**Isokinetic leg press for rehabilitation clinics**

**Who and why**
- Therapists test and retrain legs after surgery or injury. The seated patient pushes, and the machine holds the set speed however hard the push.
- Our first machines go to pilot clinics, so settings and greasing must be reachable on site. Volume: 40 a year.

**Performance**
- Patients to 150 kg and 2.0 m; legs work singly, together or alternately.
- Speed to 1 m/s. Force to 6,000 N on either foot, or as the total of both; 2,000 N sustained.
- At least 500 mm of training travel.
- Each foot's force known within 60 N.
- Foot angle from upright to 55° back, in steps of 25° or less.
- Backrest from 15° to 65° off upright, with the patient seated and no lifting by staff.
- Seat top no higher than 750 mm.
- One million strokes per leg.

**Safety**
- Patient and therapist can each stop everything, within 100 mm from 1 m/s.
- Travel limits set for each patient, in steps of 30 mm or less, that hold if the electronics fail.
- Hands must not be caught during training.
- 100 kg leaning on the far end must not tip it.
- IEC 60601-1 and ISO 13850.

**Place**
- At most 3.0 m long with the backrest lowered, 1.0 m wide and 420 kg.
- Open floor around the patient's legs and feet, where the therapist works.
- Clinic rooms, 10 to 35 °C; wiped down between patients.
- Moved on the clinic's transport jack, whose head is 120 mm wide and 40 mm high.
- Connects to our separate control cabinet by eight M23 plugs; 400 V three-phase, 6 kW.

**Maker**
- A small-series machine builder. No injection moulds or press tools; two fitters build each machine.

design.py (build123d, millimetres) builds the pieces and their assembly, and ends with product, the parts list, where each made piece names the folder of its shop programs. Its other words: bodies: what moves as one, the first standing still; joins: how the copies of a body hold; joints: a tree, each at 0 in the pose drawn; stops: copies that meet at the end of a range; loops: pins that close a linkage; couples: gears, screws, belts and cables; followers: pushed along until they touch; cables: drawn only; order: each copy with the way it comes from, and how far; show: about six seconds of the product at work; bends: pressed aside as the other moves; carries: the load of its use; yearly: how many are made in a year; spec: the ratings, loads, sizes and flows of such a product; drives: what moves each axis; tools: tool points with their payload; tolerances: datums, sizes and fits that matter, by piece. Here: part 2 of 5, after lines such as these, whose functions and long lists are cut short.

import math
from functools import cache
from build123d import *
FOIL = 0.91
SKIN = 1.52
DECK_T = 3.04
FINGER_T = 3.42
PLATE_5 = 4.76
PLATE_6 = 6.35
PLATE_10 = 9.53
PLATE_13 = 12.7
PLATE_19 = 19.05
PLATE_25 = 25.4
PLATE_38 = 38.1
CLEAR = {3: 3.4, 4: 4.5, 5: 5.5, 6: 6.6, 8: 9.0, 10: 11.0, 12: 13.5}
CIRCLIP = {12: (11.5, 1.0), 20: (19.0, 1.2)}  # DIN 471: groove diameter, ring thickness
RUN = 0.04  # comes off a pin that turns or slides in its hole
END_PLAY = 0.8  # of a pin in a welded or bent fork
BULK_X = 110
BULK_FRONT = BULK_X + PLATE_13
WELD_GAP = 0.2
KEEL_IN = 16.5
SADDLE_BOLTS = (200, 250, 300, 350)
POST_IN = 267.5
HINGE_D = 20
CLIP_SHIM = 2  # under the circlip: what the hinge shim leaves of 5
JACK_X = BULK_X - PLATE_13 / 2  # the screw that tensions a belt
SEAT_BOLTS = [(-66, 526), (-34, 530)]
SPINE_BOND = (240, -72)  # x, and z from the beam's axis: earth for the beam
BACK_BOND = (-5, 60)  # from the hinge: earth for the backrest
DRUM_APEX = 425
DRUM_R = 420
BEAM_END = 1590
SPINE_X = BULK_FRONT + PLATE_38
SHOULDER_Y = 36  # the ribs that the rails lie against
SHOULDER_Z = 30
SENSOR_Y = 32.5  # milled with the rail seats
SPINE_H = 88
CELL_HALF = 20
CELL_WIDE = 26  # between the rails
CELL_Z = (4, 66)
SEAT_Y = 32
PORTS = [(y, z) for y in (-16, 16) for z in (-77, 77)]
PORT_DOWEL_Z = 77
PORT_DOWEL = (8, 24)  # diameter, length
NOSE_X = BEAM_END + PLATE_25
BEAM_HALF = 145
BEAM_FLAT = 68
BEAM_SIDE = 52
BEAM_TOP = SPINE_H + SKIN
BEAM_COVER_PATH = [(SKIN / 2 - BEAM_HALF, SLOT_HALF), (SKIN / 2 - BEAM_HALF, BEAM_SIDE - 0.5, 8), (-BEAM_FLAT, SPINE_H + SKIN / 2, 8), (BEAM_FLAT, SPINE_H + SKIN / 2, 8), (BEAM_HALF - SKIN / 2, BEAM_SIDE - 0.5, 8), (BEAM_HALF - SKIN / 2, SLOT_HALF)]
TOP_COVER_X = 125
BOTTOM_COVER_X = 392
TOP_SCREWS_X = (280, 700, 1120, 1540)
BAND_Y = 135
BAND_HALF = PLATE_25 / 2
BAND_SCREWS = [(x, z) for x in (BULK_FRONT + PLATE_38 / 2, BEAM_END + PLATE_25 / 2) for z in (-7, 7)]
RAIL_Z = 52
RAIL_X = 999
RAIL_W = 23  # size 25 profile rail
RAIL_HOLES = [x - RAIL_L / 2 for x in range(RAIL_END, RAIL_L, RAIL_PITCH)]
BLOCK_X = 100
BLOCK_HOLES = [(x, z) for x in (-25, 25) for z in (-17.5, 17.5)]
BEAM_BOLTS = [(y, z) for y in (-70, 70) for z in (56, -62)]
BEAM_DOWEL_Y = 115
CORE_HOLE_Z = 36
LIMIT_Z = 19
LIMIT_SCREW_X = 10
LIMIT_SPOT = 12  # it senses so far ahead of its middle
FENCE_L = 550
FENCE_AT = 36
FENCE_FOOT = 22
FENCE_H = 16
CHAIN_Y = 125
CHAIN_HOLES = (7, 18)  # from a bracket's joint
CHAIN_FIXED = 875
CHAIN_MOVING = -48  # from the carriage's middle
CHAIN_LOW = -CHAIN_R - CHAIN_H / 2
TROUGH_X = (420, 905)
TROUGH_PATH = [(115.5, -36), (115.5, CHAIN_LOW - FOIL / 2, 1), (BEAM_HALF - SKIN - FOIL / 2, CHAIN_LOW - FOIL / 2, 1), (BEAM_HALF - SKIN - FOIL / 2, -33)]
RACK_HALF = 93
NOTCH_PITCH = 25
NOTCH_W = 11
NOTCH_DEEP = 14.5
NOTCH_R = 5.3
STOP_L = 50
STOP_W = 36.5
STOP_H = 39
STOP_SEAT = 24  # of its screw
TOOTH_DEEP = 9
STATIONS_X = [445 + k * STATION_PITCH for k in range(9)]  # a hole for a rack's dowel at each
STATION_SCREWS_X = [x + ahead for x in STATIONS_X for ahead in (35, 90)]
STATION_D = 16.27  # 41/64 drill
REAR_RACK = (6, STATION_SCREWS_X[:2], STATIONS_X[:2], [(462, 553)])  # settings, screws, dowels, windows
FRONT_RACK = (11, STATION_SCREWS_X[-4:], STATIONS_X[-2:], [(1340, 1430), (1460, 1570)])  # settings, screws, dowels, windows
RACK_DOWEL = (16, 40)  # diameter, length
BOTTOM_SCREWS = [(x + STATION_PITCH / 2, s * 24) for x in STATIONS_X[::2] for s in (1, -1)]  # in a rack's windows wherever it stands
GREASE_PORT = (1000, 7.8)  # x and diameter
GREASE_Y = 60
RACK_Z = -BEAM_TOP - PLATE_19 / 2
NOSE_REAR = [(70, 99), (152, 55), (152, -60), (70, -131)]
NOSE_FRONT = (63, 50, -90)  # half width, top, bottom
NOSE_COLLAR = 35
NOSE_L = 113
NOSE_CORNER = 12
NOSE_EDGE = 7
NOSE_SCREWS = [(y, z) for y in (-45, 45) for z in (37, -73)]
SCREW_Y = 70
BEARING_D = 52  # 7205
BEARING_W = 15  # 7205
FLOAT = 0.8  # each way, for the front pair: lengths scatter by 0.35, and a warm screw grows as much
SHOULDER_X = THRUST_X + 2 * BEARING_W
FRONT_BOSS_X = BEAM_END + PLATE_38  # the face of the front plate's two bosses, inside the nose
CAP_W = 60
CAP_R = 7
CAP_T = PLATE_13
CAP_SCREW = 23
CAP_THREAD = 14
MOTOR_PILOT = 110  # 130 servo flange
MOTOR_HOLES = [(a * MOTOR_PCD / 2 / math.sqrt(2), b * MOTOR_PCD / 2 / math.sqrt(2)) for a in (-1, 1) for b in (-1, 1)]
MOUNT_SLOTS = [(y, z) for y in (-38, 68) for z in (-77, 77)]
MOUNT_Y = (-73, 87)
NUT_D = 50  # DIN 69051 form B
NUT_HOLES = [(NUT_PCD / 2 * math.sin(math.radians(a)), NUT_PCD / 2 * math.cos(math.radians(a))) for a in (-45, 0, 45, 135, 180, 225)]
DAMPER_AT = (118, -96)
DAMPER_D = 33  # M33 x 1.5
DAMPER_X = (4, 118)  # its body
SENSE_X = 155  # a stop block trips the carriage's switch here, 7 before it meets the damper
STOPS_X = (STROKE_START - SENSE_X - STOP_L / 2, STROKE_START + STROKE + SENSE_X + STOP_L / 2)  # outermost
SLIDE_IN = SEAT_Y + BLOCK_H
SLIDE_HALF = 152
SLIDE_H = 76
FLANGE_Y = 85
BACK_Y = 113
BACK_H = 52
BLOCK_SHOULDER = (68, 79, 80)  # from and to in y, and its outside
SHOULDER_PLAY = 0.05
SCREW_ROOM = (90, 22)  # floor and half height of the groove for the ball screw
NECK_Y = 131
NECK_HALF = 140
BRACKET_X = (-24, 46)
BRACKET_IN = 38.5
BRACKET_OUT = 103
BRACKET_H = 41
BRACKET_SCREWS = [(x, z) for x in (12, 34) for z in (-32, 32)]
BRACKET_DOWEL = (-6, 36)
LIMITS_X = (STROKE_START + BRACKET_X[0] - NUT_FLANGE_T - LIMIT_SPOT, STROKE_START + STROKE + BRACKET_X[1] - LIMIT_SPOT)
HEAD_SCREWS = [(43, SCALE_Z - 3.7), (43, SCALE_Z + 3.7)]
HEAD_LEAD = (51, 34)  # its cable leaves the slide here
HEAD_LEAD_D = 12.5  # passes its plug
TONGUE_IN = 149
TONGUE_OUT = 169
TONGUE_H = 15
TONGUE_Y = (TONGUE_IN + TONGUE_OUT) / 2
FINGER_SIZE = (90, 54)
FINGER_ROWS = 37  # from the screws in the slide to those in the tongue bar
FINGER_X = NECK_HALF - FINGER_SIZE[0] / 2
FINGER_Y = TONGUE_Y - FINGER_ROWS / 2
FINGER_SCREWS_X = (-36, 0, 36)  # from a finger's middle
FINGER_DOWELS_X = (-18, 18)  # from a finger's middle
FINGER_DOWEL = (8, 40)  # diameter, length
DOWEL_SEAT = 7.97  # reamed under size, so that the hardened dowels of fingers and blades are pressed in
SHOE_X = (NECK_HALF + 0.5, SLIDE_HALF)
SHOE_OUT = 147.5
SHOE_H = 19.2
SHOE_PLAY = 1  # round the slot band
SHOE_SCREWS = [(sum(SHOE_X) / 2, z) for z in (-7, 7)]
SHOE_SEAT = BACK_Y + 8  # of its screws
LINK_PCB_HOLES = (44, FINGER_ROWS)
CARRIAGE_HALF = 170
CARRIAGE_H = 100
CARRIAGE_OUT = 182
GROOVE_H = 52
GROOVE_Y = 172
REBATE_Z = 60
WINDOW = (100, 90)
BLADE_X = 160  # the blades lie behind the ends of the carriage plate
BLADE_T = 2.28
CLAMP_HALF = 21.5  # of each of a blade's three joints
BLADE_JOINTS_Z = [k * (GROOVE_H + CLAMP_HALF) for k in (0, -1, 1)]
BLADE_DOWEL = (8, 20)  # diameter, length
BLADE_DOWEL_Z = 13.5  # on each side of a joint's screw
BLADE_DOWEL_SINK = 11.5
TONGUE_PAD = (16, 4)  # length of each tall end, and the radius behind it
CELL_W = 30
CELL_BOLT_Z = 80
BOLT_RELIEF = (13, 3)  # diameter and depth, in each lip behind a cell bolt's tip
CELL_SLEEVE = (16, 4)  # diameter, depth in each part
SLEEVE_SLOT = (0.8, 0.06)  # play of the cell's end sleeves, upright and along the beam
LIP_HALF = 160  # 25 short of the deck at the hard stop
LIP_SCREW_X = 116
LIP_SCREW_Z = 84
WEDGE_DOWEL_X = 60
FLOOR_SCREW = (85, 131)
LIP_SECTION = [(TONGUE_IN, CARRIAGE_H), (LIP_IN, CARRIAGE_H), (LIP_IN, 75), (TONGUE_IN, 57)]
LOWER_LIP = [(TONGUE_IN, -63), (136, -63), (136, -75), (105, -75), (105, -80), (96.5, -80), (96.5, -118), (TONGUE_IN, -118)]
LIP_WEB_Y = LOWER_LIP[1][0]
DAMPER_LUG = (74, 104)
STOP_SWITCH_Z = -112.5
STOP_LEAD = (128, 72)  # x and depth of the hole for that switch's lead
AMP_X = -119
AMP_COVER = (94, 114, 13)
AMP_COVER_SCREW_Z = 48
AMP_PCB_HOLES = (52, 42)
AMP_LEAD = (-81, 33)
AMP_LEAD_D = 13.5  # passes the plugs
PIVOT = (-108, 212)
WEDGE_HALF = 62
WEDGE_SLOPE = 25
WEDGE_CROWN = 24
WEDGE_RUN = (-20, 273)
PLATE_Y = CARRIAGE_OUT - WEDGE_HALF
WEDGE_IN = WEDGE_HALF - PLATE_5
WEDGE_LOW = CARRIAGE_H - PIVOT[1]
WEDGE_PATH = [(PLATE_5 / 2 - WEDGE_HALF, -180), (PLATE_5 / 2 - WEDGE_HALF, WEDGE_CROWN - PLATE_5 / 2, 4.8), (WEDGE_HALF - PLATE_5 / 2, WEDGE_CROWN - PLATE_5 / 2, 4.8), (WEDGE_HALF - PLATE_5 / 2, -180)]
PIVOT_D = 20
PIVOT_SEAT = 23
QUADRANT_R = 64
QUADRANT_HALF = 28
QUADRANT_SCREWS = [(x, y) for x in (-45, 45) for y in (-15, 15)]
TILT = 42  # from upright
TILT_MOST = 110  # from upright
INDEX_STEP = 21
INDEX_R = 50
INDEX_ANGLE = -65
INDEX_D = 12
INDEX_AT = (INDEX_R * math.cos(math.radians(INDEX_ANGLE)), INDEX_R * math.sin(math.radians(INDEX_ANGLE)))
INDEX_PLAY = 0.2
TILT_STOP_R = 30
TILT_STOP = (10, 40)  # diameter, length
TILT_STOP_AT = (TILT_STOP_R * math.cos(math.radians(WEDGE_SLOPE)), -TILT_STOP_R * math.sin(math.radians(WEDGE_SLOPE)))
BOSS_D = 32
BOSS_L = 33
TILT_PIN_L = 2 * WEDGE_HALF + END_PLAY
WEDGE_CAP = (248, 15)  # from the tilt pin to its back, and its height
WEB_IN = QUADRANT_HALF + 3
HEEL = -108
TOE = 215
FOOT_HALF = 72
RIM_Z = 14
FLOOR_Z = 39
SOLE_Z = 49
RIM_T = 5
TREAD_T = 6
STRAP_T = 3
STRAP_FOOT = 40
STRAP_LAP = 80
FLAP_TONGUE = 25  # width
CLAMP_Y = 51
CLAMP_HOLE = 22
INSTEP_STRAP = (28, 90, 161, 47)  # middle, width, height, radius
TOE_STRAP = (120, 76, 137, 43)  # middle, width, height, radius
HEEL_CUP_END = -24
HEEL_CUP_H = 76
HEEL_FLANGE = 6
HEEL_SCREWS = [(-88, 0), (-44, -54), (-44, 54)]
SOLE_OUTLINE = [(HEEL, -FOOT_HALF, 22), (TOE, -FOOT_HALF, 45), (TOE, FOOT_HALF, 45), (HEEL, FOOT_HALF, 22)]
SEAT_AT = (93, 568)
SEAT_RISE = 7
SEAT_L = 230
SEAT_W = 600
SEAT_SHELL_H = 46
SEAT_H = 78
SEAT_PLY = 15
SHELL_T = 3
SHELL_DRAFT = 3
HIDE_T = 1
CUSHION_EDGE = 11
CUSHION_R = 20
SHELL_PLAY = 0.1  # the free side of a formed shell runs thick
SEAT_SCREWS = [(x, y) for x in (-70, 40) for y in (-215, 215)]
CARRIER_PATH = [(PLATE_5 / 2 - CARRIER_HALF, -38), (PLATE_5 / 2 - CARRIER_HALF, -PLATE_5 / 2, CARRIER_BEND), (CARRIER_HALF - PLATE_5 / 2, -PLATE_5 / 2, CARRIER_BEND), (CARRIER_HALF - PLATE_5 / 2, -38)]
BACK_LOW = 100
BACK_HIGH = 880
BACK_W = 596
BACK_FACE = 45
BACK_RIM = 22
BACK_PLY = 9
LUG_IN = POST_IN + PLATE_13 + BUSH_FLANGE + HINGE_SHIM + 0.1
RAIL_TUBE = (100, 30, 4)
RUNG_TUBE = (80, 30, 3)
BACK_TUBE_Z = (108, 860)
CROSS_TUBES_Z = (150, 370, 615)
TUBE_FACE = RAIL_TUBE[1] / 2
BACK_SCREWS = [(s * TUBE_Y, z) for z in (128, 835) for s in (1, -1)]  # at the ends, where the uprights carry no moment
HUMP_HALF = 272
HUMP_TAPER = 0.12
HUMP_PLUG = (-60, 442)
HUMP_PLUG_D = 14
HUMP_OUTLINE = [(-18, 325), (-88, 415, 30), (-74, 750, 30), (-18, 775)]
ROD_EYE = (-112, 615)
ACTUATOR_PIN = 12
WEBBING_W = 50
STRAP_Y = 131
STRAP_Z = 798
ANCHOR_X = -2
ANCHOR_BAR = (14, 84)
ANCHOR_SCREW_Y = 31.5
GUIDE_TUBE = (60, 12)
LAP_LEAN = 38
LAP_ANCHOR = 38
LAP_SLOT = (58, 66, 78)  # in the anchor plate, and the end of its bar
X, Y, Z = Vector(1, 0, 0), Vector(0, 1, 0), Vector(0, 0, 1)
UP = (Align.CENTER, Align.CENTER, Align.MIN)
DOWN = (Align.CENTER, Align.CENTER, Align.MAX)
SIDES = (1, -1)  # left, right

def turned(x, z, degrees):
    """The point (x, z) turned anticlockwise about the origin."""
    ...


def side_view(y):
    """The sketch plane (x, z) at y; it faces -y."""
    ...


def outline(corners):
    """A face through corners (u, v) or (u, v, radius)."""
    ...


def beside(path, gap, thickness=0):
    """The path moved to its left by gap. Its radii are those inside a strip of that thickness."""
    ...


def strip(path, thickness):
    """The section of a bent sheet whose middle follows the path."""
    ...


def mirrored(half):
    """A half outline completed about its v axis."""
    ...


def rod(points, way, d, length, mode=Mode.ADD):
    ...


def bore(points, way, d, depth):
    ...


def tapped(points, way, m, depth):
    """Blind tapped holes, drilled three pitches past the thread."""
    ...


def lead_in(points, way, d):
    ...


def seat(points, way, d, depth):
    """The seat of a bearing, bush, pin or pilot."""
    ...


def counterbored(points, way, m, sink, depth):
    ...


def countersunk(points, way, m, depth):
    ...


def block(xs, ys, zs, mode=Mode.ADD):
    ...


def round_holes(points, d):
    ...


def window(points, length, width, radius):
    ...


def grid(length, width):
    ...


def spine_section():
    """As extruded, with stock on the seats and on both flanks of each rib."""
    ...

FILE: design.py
def make_spine():
    length = (SPINE_X, BEAM_END)
    with BuildPart() as spine:
        extrude(Plane.YZ.offset(SPINE_X) * spine_section(), BEAM_END - SPINE_X)
        for s in SIDES:
            for level in SIDES:  # rail seats, each with a shoulder 4 high
                block(length, (s * SEAT_Y, s * SHOULDER_Y), (level * (RAIL_Z - RAIL_W / 2), level * SPINE_H), Mode.SUBTRACT)
            block(length, (s * SENSOR_Y, s * SHOULDER_Y), (-SHOULDER_Z, SHOULDER_Z), Mode.SUBTRACT)
            bore([(RAIL_X + x, s * SEAT_Y, level * RAIL_Z) for x in RAIL_HOLES for level in SIDES], -s * Y, 6, SEAT_Y - CELL_HALF)
            bore([(x + a * LIMIT_SCREW_X, s * SENSOR_Y, s * LIMIT_Z) for x in LIMITS_X for a in SIDES], -s * Y, 3, SENSOR_Y - CELL_WIDE)
            bore([(x - 26, s * SENSOR_Y, s * LIMIT_Z) for x in LIMITS_X], -s * Y, 9, SENSOR_Y - CELL_WIDE)
        wall = SPINE_H - CELL_Z[1]
        bore([(x, 0, -SPINE_H) for x in SADDLE_BOLTS], Z, 12, wall)
        bore([(x, 0, -SPINE_H) for x in STATION_SCREWS_X], Z, 10, wall)
        bore([(x, 0, -SPINE_H) for x in STATIONS_X], Z, STATION_D, wall)
        tapped([(x, y, -SPINE_H) for x, y in BOTTOM_SCREWS], Z, 5, 11)
        tapped([(x, 0, SPINE_H) for x in TOP_SCREWS_X], -Z, 5, 11)
        tapped([(SPINE_BOND[0], SEAT_Y, SPINE_BOND[1])], -Y, 5, 10)
        for x, way in zip(length, (X, -X)):
            tapped([(x, y, z) for y, z in PORTS], way, 10, 27)
            bore([(x, 0, s * PORT_DOWEL_Z) for s in SIDES], way, PORT_DOWEL[0], PORT_DOWEL[1] / 2 + 3)
    return spine.part


def make_rear_plate():
    with BuildPart() as plate:
        with BuildSketch(Plane.YZ.offset(BULK_FRONT)):
            add(outline(mirrored([(100, -SPINE_H + 18, 4), (100, -22, 12), (BAND_Y, -22, 4), (BAND_Y, 50, 4), (64, SPINE_H, 4)]) + [(-64, -SPINE_H, 4), (64, -SPINE_H, 4)]))
        extrude(amount=PLATE_38)
        axes = [(BULK_FRONT, s * SCREW_Y, 0) for s in SIDES]
        seat(axes, X, BEARING_D, SHOULDER_X - BULK_FRONT)
        bore(axes, X, 45, PLATE_38)
        tapped([(BULK_FRONT, s * SCREW_Y + y, z) for y, z in grid(2 * CAP_SCREW, 2 * CAP_SCREW) for s in SIDES], X, 5, CAP_THREAD)
        tapped([(BULK_FRONT, y, z) for y, z in BEAM_BOLTS], X, 12, 26)
        counterbored([(BULK_FRONT, y, z) for y, z in PORTS], X, 10, 11, PLATE_38)
        seat([(BULK_FRONT, s * BEAM_DOWEL_Y, 0) for s in SIDES], X, 10, PLATE_38)
        bore([(BULK_FRONT, 0, s * PORT_DOWEL_Z) for s in SIDES], X, PORT_DOWEL[0], PLATE_38)
        bore([(BULK_FRONT, 0, s * CORE_HOLE_Z) for s in SIDES], X, 14, PLATE_38)
        for s in SIDES:
            tapped([(x, s * BAND_Y, z) for x, z in BAND_SCREWS[:2]], -s * Y, 5, 12)
    return plate.part


def make_front_plate():
    """Each boss holds a back-to-back pair, which keeps the screw's end from tilting."""
    with BuildPart() as plate:
        with BuildSketch(Plane.YZ.offset(BEAM_END)):
            add(outline(mirrored([(64, -SPINE_H, 4), (BAND_Y, -50, 4), (BAND_Y, 50, 4), (64, SPINE_H, 4)])))
        extrude(amount=PLATE_25)
        with BuildSketch(Plane.YZ.offset(NOSE_X)):
            with Locations(*[(s * SCREW_Y, 0) for s in SIDES]):
                RectangleRounded(CAP_W, CAP_W, CAP_R)
        extrude(amount=FRONT_BOSS_X - NOSE_X)
        axes = [(FRONT_BOSS_X, s * SCREW_Y, 0) for s in SIDES]
        seat(axes, -X, BEARING_D, 2 * BEARING_W + 2 * FLOAT)  # the pair floats as the screw warms
        bore(axes, -X, 45, PLATE_38)
        tapped([(FRONT_BOSS_X, s * SCREW_Y + y, z) for y, z in grid(2 * CAP_SCREW, 2 * CAP_SCREW) for s in SIDES], -X, 5, CAP_THREAD)
        counterbored([(NOSE_X, y, z) for y, z in PORTS], -X, 10, 11, PLATE_25)
        bore([(NOSE_X, 0, s * PORT_DOWEL_Z) for s in SIDES], -X, PORT_DOWEL[0], PLATE_25)
        tapped([(NOSE_X, y, z) for y, z in NOSE_SCREWS], -X, 5, 13)
        for s in SIDES:
            tapped([(x, s * BAND_Y, z) for x, z in BAND_SCREWS[2:]], -s * Y, 5, 12)
    return plate.part


def make_bearing_cap():
    with BuildPart() as cap:
        with BuildSketch():
            RectangleRounded(CAP_W, CAP_W, CAP_R)
            round_holes([(0, 0)], 44)
            round_holes(grid(2 * CAP_SCREW, 2 * CAP_SCREW), CLEAR[5])
        extrude(amount=CAP_T)
    return cap.part


def beam_cover(start, screws, under=False):
    with BuildPart() as cover:
        with BuildSketch(Plane.YZ.offset(start)):
            add(strip(BEAM_COVER_PATH, SKIN))
        extrude(amount=NOSE_X - start)
        bore([(x, y, SPINE_H) for x, y in screws], Z, CLEAR[5], SKIN)
        if under:
            bore([(x, 0, SPINE_H) for x in STATION_SCREWS_X], Z, CLEAR[10], SKIN)
            bore([(x, 0, SPINE_H) for x in STATIONS_X], Z, RACK_DOWEL[0] + 1, SKIN)
            bore([(GREASE_PORT[0], s * GREASE_Y, SPINE_H) for s in SIDES], Z, GREASE_PORT[1], SKIN)  # for a grease gun's needle
            for s in SIDES:  # a key reaches the chain's screws through these
                edge, flat = (Vector(0, s * y, z) for y, z, _ in (BEAM_COVER_PATH[4], BEAM_COVER_PATH[3]))
                spot, way = edge + (flat - edge) * ((abs(edge.Y) - CHAIN_Y) / (abs(edge.Y) - BEAM_FLAT)), X.cross(flat - edge).normalized()
                bore([spot + X * (CHAIN_FIXED + x) - way * SKIN for x in CHAIN_HOLES], way, 7.5, 2 * SKIN)
    return cover.part


def make_top_cover():
    return beam_cover(TOP_COVER_X, [(x, 0) for x in TOP_SCREWS_X])


def make_bottom_cover():
    return beam_cover(BOTTOM_COVER_X, BOTTOM_SCREWS, True)


def fence_path():
    """On the slope of the bottom cover."""
    start = Vector(BEAM_FLAT, -SPINE_H - SKIN / 2)
    way = (Vector(BEAM_HALF - SKIN / 2, 0.5 - BEAM_SIDE) - start).normalized()
    corner = start + way * FENCE_AT + Z.cross(way) * (SKIN + FOIL) / 2
    foot, top = corner + way * FENCE_FOOT, corner + Z.cross(way) * FENCE_H
    return [(foot.X, foot.Y), (corner.X, corner.Y, 1.5), (top.X, top.Y)]


def make_cable_fence():
    """Keeps the fixed cables on their way from the chain to the housing clear of the slide."""
    with BuildPart() as fence:
        with BuildSketch(Plane.YZ):
            add(strip(fence_path(), FOIL))
        extrude(amount=FENCE_L / 2, both=True)
    return fence.part


def make_chain_trough():
    """Carries the lower run of the energy chain. Each end has the holes, so that it serves both sides."""
    length = TROUGH_X[1] - TROUGH_X[0]
    with BuildPart() as trough:
        with BuildSketch(Plane.YZ):
            add(strip(TROUGH_PATH, FOIL))
        extrude(amount=length / 2, both=True)
        bore([(s * (CHAIN_FIXED + x - sum(TROUGH_X) / 2), CHAIN_Y, CHAIN_LOW) for x in CHAIN_HOLES for s in SIDES], -Z, CLEAR[3], FOIL)
    return trough.part


def make_slot_band():
    """A guard of drawn flat bar that keeps the slots beside it under 8 wide. Pushed aside, it slides on the band shoes."""
    with BuildPart() as band:
        with BuildSketch(side_view(BAND_Y + PLATE_10)):
            add(outline([(TOP_COVER_X, -BAND_HALF), (NOSE_X, -BAND_HALF), (NOSE_X, BAND_HALF), (TOP_COVER_X, BAND_HALF)]))
            round_holes(BAND_SCREWS, CLEAR[5])
        extrude(amount=PLATE_10)
    return band.part


def stop_rack(outermost, way, count, screws, dowels, windows):
    """The carriage runs that way against its stop blocks. Each land between two notches is tapped for a block's screw.

    Its dowels go into any two neighbouring stations of the spine, so that the blocks reach every part of the stroke."""
    lands, land = [outermost - way * k * NOTCH_PITCH for k in range(count)], (NOTCH_PITCH - NOTCH_W) / 2
    ends = (lands[-1] - way * land, outermost + way * (NOTCH_PITCH + land))
    with BuildPart() as rack:
        with BuildSketch(Plane.XY.offset(-BEAM_TOP)):
            with Locations((sum(ends) / 2, 0)):
                Rectangle(abs(ends[1] - ends[0]), 2 * RACK_HALF)
            with Locations((DRUM_APEX - DRUM_R, 0)):
                Circle(DRUM_R + 1.5, mode=Mode.SUBTRACT)
            window([(x + way * NOTCH_PITCH / 2, s * RACK_HALF) for x in lands for s in SIDES], NOTCH_W, 2 * NOTCH_DEEP, NOTCH_R)
            for start, end in windows:
                window([((start + end) / 2, s * 37) for s in SIDES], end - start, 42, 10)
            round_holes([(x, 0) for x in screws], CLEAR[10])
        extrude(amount=-PLATE_19)
        seat([(x, 0, -BEAM_TOP) for x in dowels], -Z, RACK_DOWEL[0], PLATE_19)
        for s in SIDES:
            tapped([(x, s * RACK_HALF, RACK_Z) for x in lands], -s * Y, 10, 24)
    return rack.part


def make_front_rack():
    return stop_rack(STOPS_X[1], 1, *FRONT_RACK)


def make_rear_rack():
    return stop_rack(STOPS_X[0], -1, *REAR_RACK)


def make_stop_block():
    """Two teeth sit in the rack's notches and take the damper's 21 kN; it is the same whichever way up it goes on."""
    with BuildPart() as stop:
        block((-STOP_L / 2, STOP_L / 2), (0, STOP_W), (-STOP_H / 2, STOP_H / 2))
        with BuildSketch(Plane.XZ):
            with Locations(*[(s * NOTCH_PITCH / 2, 0) for s in SIDES]):
                Rectangle(NOTCH_W - 0.15, PLATE_19 + 4)
        extrude(amount=TOOTH_DEEP)
        counterbored([(0, STOP_W, 0)], -Y, 10, STOP_W - STOP_SEAT, STOP_W)
    return stop.part


def nose_form(inset, start=0):
    """The outside of the nose or, with an inset, the room in it: a faceted core, grown by the radius of the edges."""
    (flat, top), (half, upper), (_, lower), (_, low) = NOSE_REAR
    front_half, front_top, front_low = NOSE_FRONT
    share, lean = NOSE_CORNER / (half - flat), math.tan(math.radians(SHELL_DRAFT))
    front = [(front_half - NOSE_CORNER, front_top), (front_half, front_top - share * (top - upper)), (front_half, front_low + share * (lower - low)), (front_half - NOSE_CORNER, front_low)]
    rings = []
    for x, corners, inward in ((-NOSE_EDGE, NOSE_REAR, NOSE_EDGE - (NOSE_EDGE + NOSE_COLLAR / 2) * lean), (NOSE_COLLAR, NOSE_REAR, NOSE_EDGE + NOSE_COLLAR / 2 * lean), (NOSE_L - NOSE_EDGE, front, 2)):
        ring = mirrored(corners)
        rings.append([(x, y, z) for y, z in beside(ring[-1:] + ring + ring[:1], -inward)[1:-1]])
    facets = [rings[0], rings[-1]] + [[a[k - 1], a[k], b[k], b[k - 1]] for a, b in zip(rings, rings[1:]) for k in range(len(a))]
    with BuildPart() as form:
        add(Solid(Shell([Face(Wire.make_polygon(facet)) for facet in facets])))
        offset(amount=NOSE_EDGE - inset)
        split(bisect_by=Plane.YZ.offset(start))
    return form.part


def make_nose():
    with BuildPart() as nose:
        add(nose_form(0))
        add(nose_form(SHELL_T), mode=Mode.SUBTRACT)
        bore([(NOSE_L, y, z) for y, z in NOSE_SCREWS], -X, 6.5, SHELL_T)
    return nose.part


def make_motor_mount():
    with BuildPart() as mount:
        with BuildSketch(Plane.YZ):
            with Locations((sum(MOUNT_Y) / 2, 0)):
                RectangleRounded(MOUNT_Y[1] - MOUNT_Y[0], 172, 8)
            round_holes([(0, 0)], MOTOR_PILOT)
            round_holes(MOTOR_HOLES, 8)
            with Locations(*MOUNT_SLOTS):
                SlotCenterToCenter(8, CLEAR[8], mode=Mode.SUBTRACT)
        extrude(amount=-PLATE_13)
        lead_in([(0, 0, 0)], -X, MOTOR_PILOT)
        tapped([(JACK_X - BULK_X, MOUNT_Y[1], 0)], -Y, 6, 19)
    return mount.part


# ---------------------------------------------------------------- carriages, drawn on the left side


def on_fingers(xs):
    """Places (x, y) in the slide's row and in the tongue bar's."""
    return [[(s * FINGER_X + x, FINGER_Y + row * FINGER_ROWS / 2) for s in SIDES for x in xs] for row in (-1, 1)]


def finger_holes(row):
    """For the fingers and the link board. They are in both faces, since the right side is rolled over."""
    bore([(x, y, TONGUE_H) for x, y in on_fingers(FINGER_SCREWS_X)[row]], -Z, 6, 2 * TONGUE_H)
    bore([(x, y, TONGUE_H) for x, y in on_fingers(FINGER_DOWELS_X)[row]], -Z, DOWEL_SEAT, 2 * TONGUE_H)
    y = on_fingers([0])[row][0][1]
    for s in SIDES:
        tapped([(a * LINK_PCB_HOLES[0] / 2, y, s * TONGUE_H) for a in SIDES], -s * Z, 3, 8)


def make_slide():
    length, (low, high, outside) = (-SLIDE_HALF, SLIDE_HALF), BLOCK_SHOULDER
    with BuildPart() as slide:
        block(length, (low, high), (-outside, outside))
        block(length, (SLIDE_IN, FLANGE_Y), (-SLIDE_H, SLIDE_H))
        block(length, (FLANGE_Y, BACK_Y), (-BACK_H, BACK_H))
        block((-NECK_HALF, NECK_HALF), (BACK_Y, NECK_Y), (-TONGUE_H, TONGUE_H))
        block(length, (low, SLIDE_IN), (-SLIDE_H - SHOULDER_PLAY, SLIDE_H + SHOULDER_PLAY), Mode.SUBTRACT)  # leaves a shoulder outside each row of blocks
        block(length, (SLIDE_IN, SCREW_ROOM[0]), (-SCREW_ROOM[1], SCREW_ROOM[1]), Mode.SUBTRACT)
        with BuildSketch(side_view(BRACKET_OUT)):
            RectangleRounded(118, 2 * BRACKET_H + 3, 8.5)
        extrude(amount=BRACKET_OUT - SLIDE_IN, mode=Mode.SUBTRACT)
        holes = [(a * BLOCK_X + x, b * RAIL_Z + z) for a in SIDES for b in SIDES for x, z in BLOCK_HOLES]
        bore([(x, FLANGE_Y, z) for x, z in holes], -Y, CLEAR[6], FLANGE_Y - SLIDE_IN)
        bore([(x, BACK_Y, z) for x, z in holes if abs(z) < BACK_H], -Y, 11, BACK_Y - FLANGE_Y)
        countersunk([(x, BACK_Y, z) for x, z in BRACKET_SCREWS], -Y, 8, BACK_Y - BRACKET_OUT)
        bore([(HEAD_LEAD[0], BACK_Y, s * HEAD_LEAD[1]) for s in SIDES], -Y, HEAD_LEAD_D, BACK_Y - BRACKET_OUT)
        bore([(BRACKET_DOWEL[0], BACK_Y, BRACKET_DOWEL[1])], -Y, 8, BACK_Y - BRACKET_OUT)
        finger_holes(0)
        for s in SIDES:
            tapped([(s * x, BACK_Y, z) for x, z in SHOE_SCREWS], -Y, 4, 10)
            tapped([(CHAIN_MOVING + x, CHAIN_Y, s * TONGUE_H) for x in CHAIN_HOLES], -s * Z, 3, 8)
    return slide.part


def make_finger_plate():
    """Four reach through the slots from the slide to the tongue bar, 2.2 clear of the covers and the band."""
    with BuildPart() as finger:
        with BuildSketch():
            RectangleRounded(*FINGER_SIZE, 3)
            round_holes([(x, s * FINGER_ROWS / 2) for x in FINGER_SCREWS_X for s in SIDES], 6.4)
            round_holes([(x, s * FINGER_ROWS / 2) for x in FINGER_DOWELS_X for s in SIDES], FINGER_DOWEL[0])
        extrude(amount=FINGER_T / 2, both=True)
    return finger.part


def make_band_shoe():
    """Runs ahead of the fingers and parts the brushes. A band or cover edge that is pushed out of line slides on it, and meets no metal."""
    (rear, front), mouth = SHOE_X, BAND_HALF + SHOE_PLAY
    with BuildPart() as shoe:
        with BuildSketch(side_view(SHOE_OUT)):
            add(outline([(rear, -SHOE_H), (front - 6, -SHOE_H), (front, 2.5 - SHOE_H), (front, SHOE_H - 2.5), (front - 6, SHOE_H), (rear, SHOE_H)]))
        extrude(amount=SHOE_OUT - BACK_Y)
        block(SHOE_X, (BAND_Y - SHOE_PLAY, SHOE_OUT), (-mouth, mouth), Mode.SUBTRACT)
        chamfer([edge for edge in shoe.edges(Select.LAST).group_by(Axis.X)[-1] if edge.center().Y < SHOE_OUT - 1 and abs(edge.center().Z) < mouth + 0.1], 1)
        counterbored([(x, BAND_Y, z) for x, z in SHOE_SCREWS], -Y, 4, BAND_Y - SHOE_SEAT, BAND_Y - BACK_Y)
    return shoe.part


def make_nut_bracket():
    with BuildPart() as bracket:
        with BuildSketch(Plane.YZ.offset(BRACKET_X[0])):
            add(outline([(BRACKET_IN, -30, 2), (58, -BRACKET_H, 2), (BRACKET_OUT, -BRACKET_H, 2), (BRACKET_OUT, BRACKET_H, 2), (58, BRACKET_H, 2), (BRACKET_IN, 30, 2)]))
            round_holes([(SCREW_Y, 0)], NUT_D)
        extrude(amount=BRACKET_X[1] - BRACKET_X[0])
        lead_in([(BRACKET_X[0], SCREW_Y, 0)], X, NUT_D)
        tapped([(BRACKET_X[0], SCREW_Y + y, z) for y, z in NUT_HOLES], X, 8, 13)
        tapped([(x, BRACKET_OUT, z) for x, z in BRACKET_SCREWS], -Y, 8, 15)
        bore([(BRACKET_DOWEL[0], BRACKET_OUT, BRACKET_DOWEL[1])], -Y, 8, 12)
        tapped([(BRACKET_X[1], y, z) for y, z in HEAD_SCREWS], -X, 3, 6)
    return bracket.part


def blade_holes(joints):
    for s in SIDES:
        tapped([(s * BLADE_X, TONGUE_Y, z) for z in joints], -s * X, 6, 15)
        bore([(s * BLADE_X, TONGUE_Y, z + a * BLADE_DOWEL_Z) for z in joints for a in SIDES], -s * X, DOWEL_SEAT, BLADE_DOWEL_SINK + 3)

def make_tongue_bar():
    pad_x, radius = BLADE_X - TONGUE_PAD[0], TONGUE_PAD[1]
    with BuildPart() as bar:
        with BuildSketch(side_view(TONGUE_OUT)):
            add(outline(mirrored([(pad_x, -TONGUE_H, radius), (pad_x, -CLAMP_HALF), (BLADE_X, -CLAMP_HALF), (BLADE_X, CLAMP_HALF), (pad_x, CLAMP_HALF), (pad_x, TONGUE_H, radius)])))
        extrude(amount=TONGUE_OUT - TONGUE_IN)
        bore([(0, TONGUE_OUT, 0)], -Y, 12, TONGUE_OUT - TONGUE_IN)
        bore([(0, TONGUE_OUT, 0)], -Y, *CELL_SLEEVE)
        finger_holes(1)
        blade_holes(BLADE_JOINTS_Z[:1])
    return bar.part


def make_flexure_blade():
    """Gives along the beam, so that the cell takes the force and the blades take the moments.

    Two hardened dowels in each joint carry its shear: 5.3 kN at the rated load, 11.6 kN when the damper acts as well."""
    with BuildPart() as blade:
        with BuildSketch(Plane.YZ):
            with Locations((TONGUE_Y, 0)):
                RectangleRounded(TONGUE_OUT - TONGUE_IN, 2 * (BLADE_JOINTS_Z[-1] + CLAMP_HALF), 2)
            round_holes([(TONGUE_Y, z) for z in BLADE_JOINTS_Z], 6.4)
            round_holes([(TONGUE_Y, z + s * BLADE_DOWEL_Z) for z in BLADE_JOINTS_Z for s in SIDES], BLADE_DOWEL[0])
        extrude(amount=BLADE_T / 2, both=True)
    return blade.part


def make_blade_clamp():
    with BuildPart() as clamp:
        with BuildSketch():
            RectangleRounded(2 * CLAMP_HALF, TONGUE_OUT - TONGUE_IN, 2)
            round_holes([(s * BLADE_DOWEL_Z, 0) for s in SIDES], BLADE_DOWEL[0] + 0.2)
        extrude(amount=-PLATE_5)
        countersunk([(0, 0, 0)], -Z, 6, PLATE_5)
    return clamp.part


def make_carriage_plate():
    length = (-CARRIAGE_HALF, CARRIAGE_HALF)
    with BuildPart() as plate:
        with BuildSketch(side_view(CARRIAGE_OUT)):
            RectangleRounded(2 * CARRIAGE_HALF, 2 * CARRIAGE_H, 10)
            window([(0, 0)], *WINDOW, 9)
        extrude(amount=CARRIAGE_OUT - TONGUE_IN)
        block(length, (TONGUE_IN, GROOVE_Y), (-GROOVE_H, GROOVE_H), Mode.SUBTRACT)
        block((-CELL_W / 2 - 2, CELL_W / 2 + 2), (TONGUE_OUT, CARRIAGE_OUT), (-CARRIAGE_H, CARRIAGE_H), Mode.SUBTRACT)
        for s in SIDES:
            block(length, (CARRIAGE_OUT - PLATE_5, CARRIAGE_OUT), (s * REBATE_Z, s * CARRIAGE_H), Mode.SUBTRACT)
            block((s * BLADE_X, s * CARRIAGE_HALF), (TONGUE_IN, GROOVE_Y), (-CARRIAGE_H, CARRIAGE_H), Mode.SUBTRACT)
        blade_holes(BLADE_JOINTS_Z[1:])
        with BuildSketch(side_view(TONGUE_IN)):  # ways for the leads of the stop switches
            with Locations(*[(s * STOP_LEAD[0], 0) for s in SIDES]):
                SlotCenterToCenter(2 * STOP_LEAD[1] - 4, 11, rotation=90)
        extrude(amount=-5, mode=Mode.SUBTRACT)
        through = CARRIAGE_OUT - TONGUE_IN
        bore([(0, CARRIAGE_OUT, s * CELL_BOLT_Z) for s in SIDES], -Y, 12, through)
        with BuildSketch(side_view(TONGUE_OUT)):  # the end sleeves lie in upright slots, so that the cell's length does not strain the blades
            with Locations(*[(0, s * CELL_BOLT_Z) for s in SIDES]):
                SlotOverall(CELL_SLEEVE[0] + SLEEVE_SLOT[0], CELL_SLEEVE[0] + SLEEVE_SLOT[1], rotation=90)
        extrude(amount=CELL_SLEEVE[1], mode=Mode.SUBTRACT)
        bore([(x, CARRIAGE_OUT, z) for x, z in grid(2 * LIP_SCREW_X, 2 * LIP_SCREW_Z)], -Y, CLEAR[10], through)
        bore([(x, CARRIAGE_OUT, z) for x, z in grid(2 * WEDGE_DOWEL_X, 2 * LIP_SCREW_Z)], -Y, 10, through)
        bore([(AMP_X + x, CARRIAGE_OUT, z) for x, z in grid(*AMP_PCB_HOLES)], -Y, 3, through)
        bore([(AMP_LEAD[0], CARRIAGE_OUT, s * AMP_LEAD[1]) for s in SIDES], -Y, AMP_LEAD_D, through)
        bore([(AMP_X, CARRIAGE_OUT, s * AMP_COVER_SCREW_Z) for s in SIDES], -Y, 4, CARRIAGE_OUT - GROOVE_Y)
    return plate.part


def make_carriage_lip():
    with BuildPart() as lip:
        with BuildSketch(Plane.YZ):
            add(outline(LIP_SECTION))
        extrude(amount=LIP_HALF, both=True)
        tapped([(s * LIP_SCREW_X, TONGUE_IN, LIP_SCREW_Z) for s in SIDES], -Y, 10, 25)
        tapped([(s * FLOOR_SCREW[0], FLOOR_SCREW[1], CARRIAGE_H) for s in SIDES], -Z, 10, 22)
        bore([(0, TONGUE_IN, CELL_BOLT_Z)], -Y, *BOLT_RELIEF)
    return lip.part


def make_lower_lip():
    """Holds two dampers back to back, each screwed home against its middle wall."""
    y, z = DAMPER_AT
    inner, low = LOWER_LIP[6]
    with BuildPart() as lip:
        with BuildSketch(Plane.YZ):
            add(outline(LOWER_LIP))
        extrude(amount=LIP_HALF, both=True)
        with BuildSketch(side_view(LIP_WEB_Y)):
            with Locations(*[(s * (DAMPER_X[0] + DAMPER_LUG[0]) / 2, z) for s in SIDES]):
                RectangleRounded(DAMPER_LUG[0] - DAMPER_X[0], DAMPER_D + 2, 6.5)
        extrude(amount=LIP_WEB_Y - inner, mode=Mode.SUBTRACT)
        for s in SIDES:
            block((s * DAMPER_LUG[1], s * LIP_HALF), (inner, LIP_WEB_Y), (low, 0), Mode.SUBTRACT)
            bore([(s * DAMPER_LUG[1], y, z)], -s * X, DAMPER_D, DAMPER_LUG[1] - DAMPER_LUG[0] + 8)
        web = TONGUE_IN - LIP_WEB_Y
        bore([(s * x, TONGUE_IN, -LIP_SCREW_Z) for x in (LIP_SCREW_X, WEDGE_DOWEL_X) for s in SIDES], -Y, 10, web)
        bore([(s * (SENSE_X - LIMIT_SPOT) + a * LIMIT_SCREW_X, TONGUE_IN, STOP_SWITCH_Z) for s in SIDES for a in SIDES], -Y, 3, web)
        bore([(s * STOP_LEAD[0], TONGUE_IN, -STOP_LEAD[1]) for s in SIDES], -Y, 9.5, web)
        bore([(0, TONGUE_IN, -CELL_BOLT_Z)], -Y, *BOLT_RELIEF)
    return lip.part


def make_amplifier_cover():
    length, width, height = AMP_COVER
    posts = [(0, s * AMP_COVER_SCREW_Z, 0) for s in SIDES]
    with BuildPart() as cover:
        with BuildSketch():
            add(outline([(-length / 2, -width / 2, 22), (length / 2, -width / 2, 8), (length / 2, width / 2, 8), (-length / 2, width / 2, 22)]))
        extrude(amount=height)
        fillet(cover.edges().group_by(Axis.Z)[-1], 4)
        offset(amount=-2, openings=cover.faces().sort_by(Axis.Z)[0])
        rod(posts, Z, 12, height - 1.5)
        counterbored([(x, y, height) for x, y, _ in posts], -Z, 4, 5, height)
    return cover.part


def wedge(side):
    """The long cheek is the outer one, and carries the index plunger."""
    slope = Plane.YZ.rotated((0, WEDGE_SLOPE, 0))
    rear, front = WEDGE_RUN
    tab, tab_low = (-140 - PIVOT[0], 140 - PIVOT[0]), REBATE_Z + 0.5 - PIVOT[1]
    notch = (-CELL_W / 2 - 3 - PIVOT[0], CELL_W / 2 + 3 - PIVOT[0])
    crown = [turned(front, WEDGE_CROWN - 14, -WEDGE_SLOPE), turned(front, WEDGE_CROWN + 1, -WEDGE_SLOPE), turned(rear, WEDGE_CROWN + 1, -WEDGE_SLOPE), (*turned(rear, -6, -WEDGE_SLOPE), 20)]
    with BuildPart() as part:
        with BuildSketch(slope.offset(rear - 120)):
            add(strip(WEDGE_PATH, PLATE_5))
        extrude(amount=front - rear + 160)
        with BuildSketch(Plane.XZ):
            add(outline(crown + [(0, WEDGE_LOW, 4), (tab[0], WEDGE_LOW, 4), (tab[0], tab_low, 4), (notch[0], tab_low), (notch[0], WEDGE_LOW + 0.5), (notch[1], WEDGE_LOW + 0.5), (notch[1], tab_low), (crown[0][0], tab_low, 4)]))
            round_holes([(0, 0)], PIVOT_D)
            round_holes([(s * LIP_SCREW_X - PIVOT[0], LIP_SCREW_Z - PIVOT[1]) for s in SIDES], CLEAR[10])
            round_holes([(s * WEDGE_DOWEL_X - PIVOT[0], LIP_SCREW_Z - PIVOT[1]) for s in SIDES], 10)
        extrude(amount=WEDGE_HALF, both=True, mode=Mode.INTERSECT)
        block((-60, 300), (0, -side * WEDGE_HALF), (WEDGE_LOW - 60, WEDGE_LOW + 0.5), Mode.SUBTRACT)
        with BuildSketch(Plane.XY.rotated((0, WEDGE_SLOPE, 0))):
            RectangleRounded(2 * QUADRANT_R + 6, 2 * WEB_IN, 3)
        extrude(amount=WEDGE_CROWN + 1, mode=Mode.SUBTRACT)
        bore([(INDEX_AT[0], side * WEDGE_HALF, INDEX_AT[1])], -side * Y, BOSS_D + WELD_GAP, PLATE_5)
        bore([(TILT_STOP_AT[0], WEDGE_HALF, TILT_STOP_AT[1])], -Y, TILT_STOP[0], PLATE_5)
    return part.part


def make_left_wedge():
    return wedge(1)


def make_right_wedge():
    return wedge(-1)


def make_wedge_floor():
    with BuildPart() as floor:
        with BuildSketch(Plane.XY.offset(WEDGE_LOW)):
            with Locations((115, WELD_GAP)):  # lies against the long cheek
                Rectangle(226, 2 * (WEDGE_IN - WELD_GAP))
            window([(130, 0)], 130, 36, 17)
            round_holes([(-FLOOR_SCREW[0] - PIVOT[0], FLOOR_SCREW[1] - PLATE_Y)], CLEAR[10])  # holds the wedge's heel down on the lip
        extrude(amount=PLATE_6)
    return floor.part


def make_wedge_cap():
    """Closes the wedge's low end."""
    (x, height), half, low = WEDGE_CAP, WEDGE_IN - WELD_GAP / 2, WEDGE_LOW + 0.5
    with BuildPart() as cap:
        with BuildSketch(Plane.YZ.offset(x)):
            add(outline(mirrored([(half, low), (half, low + height, 6)])))
        extrude(amount=DECK_T)
    return cap.part


def make_wedge_web():
    """One stands on each side of the quadrant, and bears the tilt pin and the plunger's boss close to their load."""
    roof, low = WEDGE_CROWN - PLATE_5, WEDGE_LOW + PLATE_6
    rear, front = WEDGE_RUN[0], 235
    toe = turned(front, roof, -WEDGE_SLOPE)
    with BuildPart() as web:
        with BuildSketch(side_view(PLATE_5)):
            add(outline([toe, turned(rear, roof, -WEDGE_SLOPE), (*turned(rear, -6, -WEDGE_SLOPE), 20), (2, low), (toe[0], low)]))
            round_holes([(0, 0)], PIVOT_D)
            round_holes([INDEX_AT], BOSS_D + WELD_GAP)
            round_holes([TILT_STOP_AT], TILT_STOP[0])
        extrude(amount=PLATE_5)
    return web.part


def make_plunger_boss():
    with BuildPart() as boss:
        Cylinder(BOSS_D / 2, BOSS_L, align=DOWN)
        chamfer(boss.edges().filter_by(GeomType.CIRCLE), 0.5)
        Hole(20 / 2)  # M20 x 1.5, drilled and tapped from the pivot after welding
    return boss.part


def headed_pin(d, grip, head):
    groove, clip = CIRCLIP[d]
    with BuildPart() as pin:
        Cylinder((d - RUN) / 2, grip + END_PLAY + 4.3, align=DOWN)
        Cylinder(head / 2, 4, align=UP)
        ends = pin.edges().filter_by(GeomType.CIRCLE).sort_by(Axis.Z)
        chamfer([ends[0], ends[-1]], 1)
        with BuildSketch(Plane.XY.offset(-grip - END_PLAY)):
            Circle(d / 2)
            Circle(groove / 2, mode=Mode.SUBTRACT)
        extrude(amount=-clip - 0.1, mode=Mode.SUBTRACT)
    return pin.part


def make_tilt_pin():
    with BuildPart() as pin:
        Cylinder((PIVOT_D - RUN) / 2, TILT_PIN_L, align=DOWN)
        Cylinder(13, 4, align=UP)
        ends = pin.edges().filter_by(GeomType.CIRCLE).sort_by(Axis.Z)
        chamfer([ends[0], ends[-1]], 1)
        tapped([(0, 0, -TILT_PIN_L)], Z, 8, 16)
    return pin.part


def make_hinge_pin():
    return headed_pin(HINGE_D, LUG_IN + PLATE_13 - POST_IN + CLIP_SHIM, 30)


def make_actuator_pin():
    return headed_pin(ACTUATOR_PIN, 2 * (KEEL_IN + PLATE_10), 18)


def make_quadrant():
    holes = [turned(INDEX_R, 0, INDEX_ANGLE - (90 - TILT) - k * INDEX_STEP) for k in range(-1, 3)]
    with BuildPart() as quadrant:
        with BuildSketch(Plane.XZ):
            add(outline(mirrored([(QUADRANT_R, -QUADRANT_R, QUADRANT_R), (QUADRANT_R, FLOOR_Z)])))
            round_holes([(0, 0)], PIVOT_SEAT)
            round_holes(holes, INDEX_D + INDEX_PLAY)
        extrude(amount=QUADRANT_HALF, both=True)
        with BuildSketch(side_view(QUADRANT_HALF)):  # the stop pin ends the tilt; upright, the plunger faces its first hole
            with BuildLine():
                spare = math.degrees(INDEX_PLAY / 2 / TILT_STOP_R)
                sweep = CenterArc((0, 0), TILT_STOP_R, spare - WEDGE_SLOPE - 90, TILT_MOST - 2 * spare)
            SlotArc(sweep, TILT_STOP[0] + INDEX_PLAY)
        extrude(amount=7, mode=Mode.SUBTRACT)
        for s in SIDES:
            lead_in([(0, s * QUADRANT_HALF, 0)], -s * Y, PIVOT_SEAT)
        tapped([(x, y, FLOOR_Z) for x, y in QUADRANT_SCREWS], -Z, 8, 18)
    return quadrant.part


def clamp_screws():
    return [(middle + x, y) for middle in (INSTEP_STRAP[0], TOE_STRAP[0]) for x, y in grid(2 * CLAMP_HOLE, 2 * CLAMP_Y)]


def make_footplate():
    with BuildPart() as plate:
        with BuildSketch(Plane.XY.offset(RIM_Z)):
            add(outline(SOLE_OUTLINE))
        extrude(amount=SOLE_Z - RIM_Z)
        with BuildSketch(Plane.XY.offset(RIM_Z)):
            add(outline(SOLE_OUTLINE))
            offset(amount=-RIM_T)
        extrude(amount=FLOOR_Z - RIM_Z, mode=Mode.SUBTRACT)
        countersunk([(x, y, SOLE_Z) for x, y in QUADRANT_SCREWS], -Z, 8, SOLE_Z - FLOOR_Z)
        bore([(x, y, SOLE_Z) for x, y in clamp_screws()], -Z, 4, SOLE_Z - FLOOR_Z)
        bore([(x, y, SOLE_Z) for x, y in HEEL_SCREWS], -Z, 5, SOLE_Z - FLOOR_Z)
    return plate.part


def make_tread():
    waist, front = STRAP_FOOT - 2, TOE_STRAP[0] + TOE_STRAP[1] / 2 + 3
    with BuildPart() as tread:
        with BuildSketch(Plane.XY.offset(SOLE_Z)):
            add(outline([(-76, -waist, 12), (front, -waist, 3), (front, 4 - FOOT_HALF, 3), (TOE - 4, 4 - FOOT_HALF, 41), (TOE - 4, FOOT_HALF - 4, 41), (front, FOOT_HALF - 4, 3), (front, waist, 3), (-76, waist, 12)]))
            round_holes(QUADRANT_SCREWS, 19)
        extrude(amount=TREAD_T)
    return tread.part


def make_heel_cup():
    def horseshoe(inset, width):
        x, y = HEEL + inset, FOOT_HALF - inset
        return strip([(HEEL_CUP_END, -y), (x, -y, 42 - inset - width / 2), (x, y, 42 - inset - width / 2), (HEEL_CUP_END, y)], width)

    with BuildPart() as cup:
        extrude(Pos(0, 0, SOLE_Z) * horseshoe(4, 4), HEEL_CUP_H)
        extrude(Pos(0, 0, SOLE_Z) * horseshoe(15, 26), HEEL_FLANGE)
        with BuildSketch(Plane.XZ):
            add(outline([(HEEL - 5, SOLE_Z), (HEEL_CUP_END, SOLE_Z), (HEEL_CUP_END, SOLE_Z + HEEL_CUP_H - 1, 25), (HEEL - 5, SOLE_Z + HEEL_CUP_H - 22)]))
        extrude(amount=FOOT_HALF, both=True, mode=Mode.INTERSECT)
        bore([(x, y, SOLE_Z) for x, y in HEEL_SCREWS], Z, CLEAR[5] + 0.3, HEEL_FLANGE)
    return cup.part


def foot_strap_path(sizes, flap=False):
    """The strap comes from the left; the flap is drawn tight over it from the right, through the strap's buckle."""
    height, radius, low = *sizes[2:], SOLE_Z + STRAP_T / 2
    arch = mirrored([(STRAP_FOOT, low), (FOOT_HALF - 3, low, 3), (FOOT_HALF - 8, height - STRAP_T / 2, radius)])
    if not flap:
        return arch[:3] + [(-10, arch[2][1])]
    _, foot, bend = beside(arch, -STRAP_T, STRAP_T)[:3]
    end = Vector(*bend[:2]) + (Vector(*foot[:2]) - Vector(*bend[:2])).normalized() * STRAP_LAP
    return [arch[5], arch[4], (arch[3][0], bend[1], radius), (*bend[:2], radius + STRAP_T), (end.X, end.Y)]


def foot_strap(sizes, flap=False):
    middle, width = sizes[:2]
    with BuildPart() as strap:
        with BuildSketch(Plane.YZ.offset(middle)):
            add(strip(foot_strap_path(sizes, flap), STRAP_T))
        extrude(amount=width / 2, both=True)
        bore([(middle + s * CLAMP_HOLE, -CLAMP_Y if flap else CLAMP_Y, SOLE_Z) for s in SIDES], Z, CLEAR[4], STRAP_T)
        if flap:  # its end narrows to a tongue
            for s in SIDES:
                block((middle + s * FLAP_TONGUE / 2, middle + s * width), (0, 2 * FOOT_HALF), (0, sizes[2] - sizes[3]), Mode.SUBTRACT)
    return strap.part


def make_instep_strap():
    return foot_strap(INSTEP_STRAP)


def make_instep_flap():
    return foot_strap(INSTEP_STRAP, True)


def make_toe_strap():
    return foot_strap(TOE_STRAP)


def make_toe_flap():
    return foot_strap(TOE_STRAP, True)


def make_strap_clamp():
    """Lies level with the tread."""
    with BuildPart() as clamp:
        with BuildSketch():
            RectangleRounded(2 * CLAMP_HOLE + 24, 16, 5)
        extrude(amount=DECK_T)
        countersunk([(s * CLAMP_HOLE, 0, DECK_T) for s in SIDES], -Z, 4, DECK_T)
    return clamp.part


# ---------------------------------------------------------------- seat and backrest

SEAT = Location((SEAT_AT[0], 0, SEAT_AT[1]), (0, -SEAT_RISE, 0))
SEAT_PAN = SEAT * Pos(0, 0, SHELL_PLAY)
SEAT_CUSHION = (SEAT_L - 14, SEAT_W - 14)
BACK_CUSHION = (BACK_HIGH - BACK_LOW, BACK_W)
BACK_MID = (BACK_LOW + BACK_HIGH) / 2
SEAT_PLANE = Plane.XY.offset(SHELL_T)
BACK_PLANE = Plane(origin=(TUBE_FACE, 0, BACK_MID), x_dir=-Z, z_dir=X)
BACK_SLOTS = [(BACK_MID - STRAP_Z, s * STRAP_Y) for s in SIDES]


def pad(plane, size, inset, low, high, edge=0):
    """A layer of a cushion, with its upper edge rounded."""
    with BuildPart() as layer:
        with BuildSketch(plane.offset(low)):
            RectangleRounded(size[0] - 2 * inset, size[1] - 2 * inset, CUSHION_R - inset)
        extrude(amount=high - low)
        if edge:
            fillet(layer.edges().group_by(Axis(plane.origin, plane.z_dir))[-1], edge)
    return layer.part


def tray(plane, size, inset, low, high, edge):
    """The outside of a formed shell or, with an inset, the room in it."""
    with BuildPart() as solid:
        with BuildSketch(plane.offset(high)):
            RectangleRounded(size[0] - 2 * inset, size[1] - 2 * inset, CUSHION_R + 7 - inset)
        extrude(amount=low + inset - high, taper=SHELL_DRAFT)
        fillet(solid.edges().group_by(Axis(plane.origin, plane.z_dir))[0], edge - inset)
    return solid.part


def seat_form(inset):
    return tray(Plane.XY, (SEAT_L, SEAT_W), inset, 0, SEAT_SHELL_H, 5.5)


def make_seat_shell():
    with BuildPart() as shell:
        add(seat_form(0))
        add(seat_form(SHELL_T), mode=Mode.SUBTRACT)
        bore([(x, y, 0) for x, y in SEAT_SCREWS], Z, 7, SHELL_T)
    return shell.part


def make_seat_ply():
    with BuildPart() as ply:
        add(pad(SEAT_PLANE, SEAT_CUSHION, HIDE_T, 0, SEAT_PLY))
        bore([(x, y, SHELL_T) for x, y in SEAT_SCREWS], Z, 7.7, SEAT_PLY)
    return ply.part


def seat_padding(low):
    return pad(SEAT_PLANE, SEAT_CUSHION, HIDE_T, low, SEAT_H - SHELL_T - HIDE_T, CUSHION_EDGE - HIDE_T)


def make_seat_foam():
    return seat_padding(SEAT_PLY)


def make_seat_cover():
    with BuildPart() as cover:
        add(pad(SEAT_PLANE, SEAT_CUSHION, 0, 1, SEAT_H - SHELL_T, CUSHION_EDGE))
        add(seat_padding(0), mode=Mode.SUBTRACT)
    return cover.part


def make_seat_carrier():
    bolts = [turned(x - SEAT_AT[0], z - SEAT_AT[1], -SEAT_RISE) for x, z in SEAT_BOLTS]
    rear, ear = bolts[0][0] - 13, bolts[1][0] + 15
    with BuildPart() as carrier:
        with BuildSketch(Plane.YZ.offset(rear)):
            add(strip(CARRIER_PATH, PLATE_5))
        extrude(amount=SEAT_L / 2 - 14 - rear)
        with BuildSketch():
            add(outline([(rear, -POST_IN), (ear, -POST_IN), (ear, -240, 8), (SEAT_L / 2 - 14, -240, 15), (SEAT_L / 2 - 14, 240, 15), (ear, 240, 8), (ear, POST_IN), (rear, POST_IN),
                         (rear, 200, 8), (-100, 170, 20), (-100, -170, 20), (rear, -200, 8)]))
            window([(0, s * 85) for s in SIDES], 130, 130, 20)
            round_holes(SEAT_SCREWS, CLEAR[6])
        extrude(amount=-40, mode=Mode.INTERSECT)
        bore([(x, -POST_IN, z) for x, z in bolts], Y, CLEAR[10], 2 * POST_IN)
    return carrier.part


def box_section(tube):
    width, depth, wall = tube
    with BuildSketch() as section:
        RectangleRounded(depth, width, 2 * wall)
        RectangleRounded(depth - 2 * wall, width - 2 * wall, wall, mode=Mode.SUBTRACT)
    return section.sketch


def make_back_upright():
    with BuildPart() as tube:
        extrude(Plane.XY.offset(BACK_TUBE_Z[0]) * box_section(RAIL_TUBE), BACK_TUBE_Z[1] - BACK_TUBE_Z[0])
        bore([(-TUBE_FACE, 0, z) for y, z in BACK_SCREWS if y > 0], X, 10.1, 2 * TUBE_FACE)  # for the sleeves that bear the screws' pull
    return tube.part


def back_rung(anchors):
    half, wall = RUNG_TUBE[0] / 2, RUNG_TUBE[2]
    with BuildPart() as tube:
        extrude(Plane.XZ * box_section(RUNG_TUBE), LUG_IN - RAIL_TUBE[0], both=True)
        if anchors:
            bore([(ANCHOR_X, s * STRAP_Y + a * ANCHOR_SCREW_Y, half) for s in SIDES for a in SIDES], -Z, 7, wall)
        bore([(0, 0, -half)], Z, 4.5, wall)  # vent for welding
    return tube.part


def make_back_rung():
    return back_rung(False)


def make_harness_rung():
    return back_rung(True)


def make_anchor_pad():
    with BuildPart() as anchor:
        with BuildSketch():
            RectangleRounded(18, ANCHOR_BAR[1], 3)
            round_holes([(ANCHOR_X, s * ANCHOR_SCREW_Y) for s in SIDES], 6)
        extrude(amount=PLATE_6)
    return anchor.part


def make_anchor_bar():
    """Lies in the sewn loop of a shoulder strap."""
    with BuildPart() as bar:
        with BuildSketch():
            RectangleRounded(*ANCHOR_BAR, 4)
            round_holes([(0, s * ANCHOR_SCREW_Y) for s in SIDES], CLEAR[6])
        extrude(amount=PLATE_6)
    return bar.part


def make_belt_plate():
    """The lap belt is sewn round its bar."""
    low, high, end = LAP_SLOT
    with BuildPart() as plate:
        with BuildSketch(side_view(PLATE_6 / 2)):
            add(outline(mirrored([(10, LAP_ANCHOR - 15, 10), (WEBBING_W / 2 + 9, low - 8, 8), (WEBBING_W / 2 + 9, end, 6)])))
            window([(0, (low + high) / 2)], WEBBING_W + 2, high - low, 1.5)
            round_holes([(0, LAP_ANCHOR)], CLEAR[10])
        extrude(amount=PLATE_6)
    return plate.part


def make_hinge_lug():
    with BuildPart() as lug:
        with BuildSketch(side_view(PLATE_13)):
            add(outline([(-26, -26, 25), (26, -26, 22), (42, 40, 14), (14.5, 76, 20), (14.5, 210, 3), (-12, 210, 3), (-12, 121, 10), (-26, 102, 20)]))
            round_holes([(0, 0)], HINGE_D)
            round_holes([turned(0, LAP_ANCHOR, -LAP_LEAN)], 10)
            round_holes([BACK_BOND], 5)
        extrude(amount=PLATE_13)
    return lug.part


def make_actuator_lug():
    """A rib over two rungs, which take the actuator's moment as a couple."""
    x, z = ROD_EYE
    flat = RUNG_TUBE[0] / 2 - 2 * RUNG_TUBE[2]
    low, high = CROSS_TUBES_Z[1] - flat, CROSS_TUBES_Z[2] + flat
    with BuildPart() as lug:
        with BuildSketch(side_view(PLATE_10)):
            add(outline([(-TUBE_FACE, low), (-TUBE_FACE, high), (x - 16, z + 17, 15), (x - 16, z - 17, 15), (-68, z - 22, 12), (-48, low + 70, 30), (-TUBE_FACE - 5, low)]))
            round_holes([ROD_EYE], ACTUATOR_PIN + 0.2)
        extrude(amount=PLATE_10)
    return lug.part


@cache
def back_form(inset):
    floor = -2 * TUBE_FACE - SHELL_T
    with BuildPart() as hump:
        with BuildSketch(Plane.XZ):
            path = beside([(HUMP_OUTLINE[0][0] + 7, HUMP_OUTLINE[0][1] - 9), *HUMP_OUTLINE[1:3], (HUMP_OUTLINE[3][0] + 7, HUMP_OUTLINE[3][1] + 4)], -inset)
            add(outline(path))
        extrude(amount=HUMP_HALF, both=True)
        with BuildSketch(Plane.XY.offset(BACK_LOW)):
            add(outline([(0, inset - HUMP_HALF), (0, HUMP_HALF - inset), (-100, HUMP_HALF - 100 * HUMP_TAPER - inset), (-100, 100 * HUMP_TAPER + inset - HUMP_HALF)]))
        extrude(amount=BACK_HIGH, mode=Mode.INTERSECT)
        fillet([e for f in hump.faces().filter_by(lambda f: abs(f.normal_at().Y) > 0.9) for e in f.edges() if e.center().X < -25], 10 - inset)
    with BuildPart() as form:
        add(tray(BACK_PLANE, (BACK_CUSHION[0] + 14, BACK_W + 14), inset, floor, BACK_RIM - TUBE_FACE, 10))
        add(hump.part)
    return form.part


def back_shell_cuts():
    """Openings for the hinge lugs and the actuator lugs, seen along x as (y, z)."""
    with BuildSketch() as cuts:
        with Locations(*[(s * (LUG_IN + 27), BACK_LOW - 10) for s in SIDES]):
            RectangleRounded(64, 70, 6)
        with Locations((0, ROD_EYE[1])):
            RectangleRounded(2 * (KEEL_IN + PLATE_10) + 8, 60, 6)
    return cuts.sketch


def hump_side(side):
    """The middle of a plug on the hump's outer face, and the way into the shell."""
    x, z = HUMP_PLUG
    return Vector(x, side * (HUMP_HALF + x * HUMP_TAPER), z), Vector(HUMP_TAPER, -side, 0).normalized()


def make_back_shell():
    with BuildPart() as shell:
        add(back_form(0))
        add(back_form(SHELL_T), mode=Mode.SUBTRACT)
        extrude(Plane.YZ * back_shell_cuts(), 100, both=True, mode=Mode.SUBTRACT)
        bore([(-TUBE_FACE, y, z) for y, z in BACK_SCREWS], -X, 7, SHELL_T)
        for spot, way in map(hump_side, SIDES):
            bore([spot], way, HUMP_PLUG_D, SHELL_T)
    return shell.part


def strap_slots(play):
    with BuildSketch() as slots:
        with Locations(*BACK_SLOTS):
            RectangleRounded(GUIDE_TUBE[1] + play, GUIDE_TUBE[0] + play, 5.5)
    return BACK_PLANE * slots.sketch


def make_back_ply():
    with BuildPart() as ply:
        add(pad(BACK_PLANE, BACK_CUSHION, HIDE_T, 0, BACK_PLY))
        extrude(strap_slots(0.4), BACK_PLY, mode=Mode.SUBTRACT)
        bore([(TUBE_FACE, y, z) for y, z in BACK_SCREWS], X, 7.7, BACK_PLY)
    return ply.part


def back_padding(low):
    return pad(BACK_PLANE, BACK_CUSHION, HIDE_T, low, BACK_FACE - TUBE_FACE - HIDE_T, CUSHION_EDGE - HIDE_T)
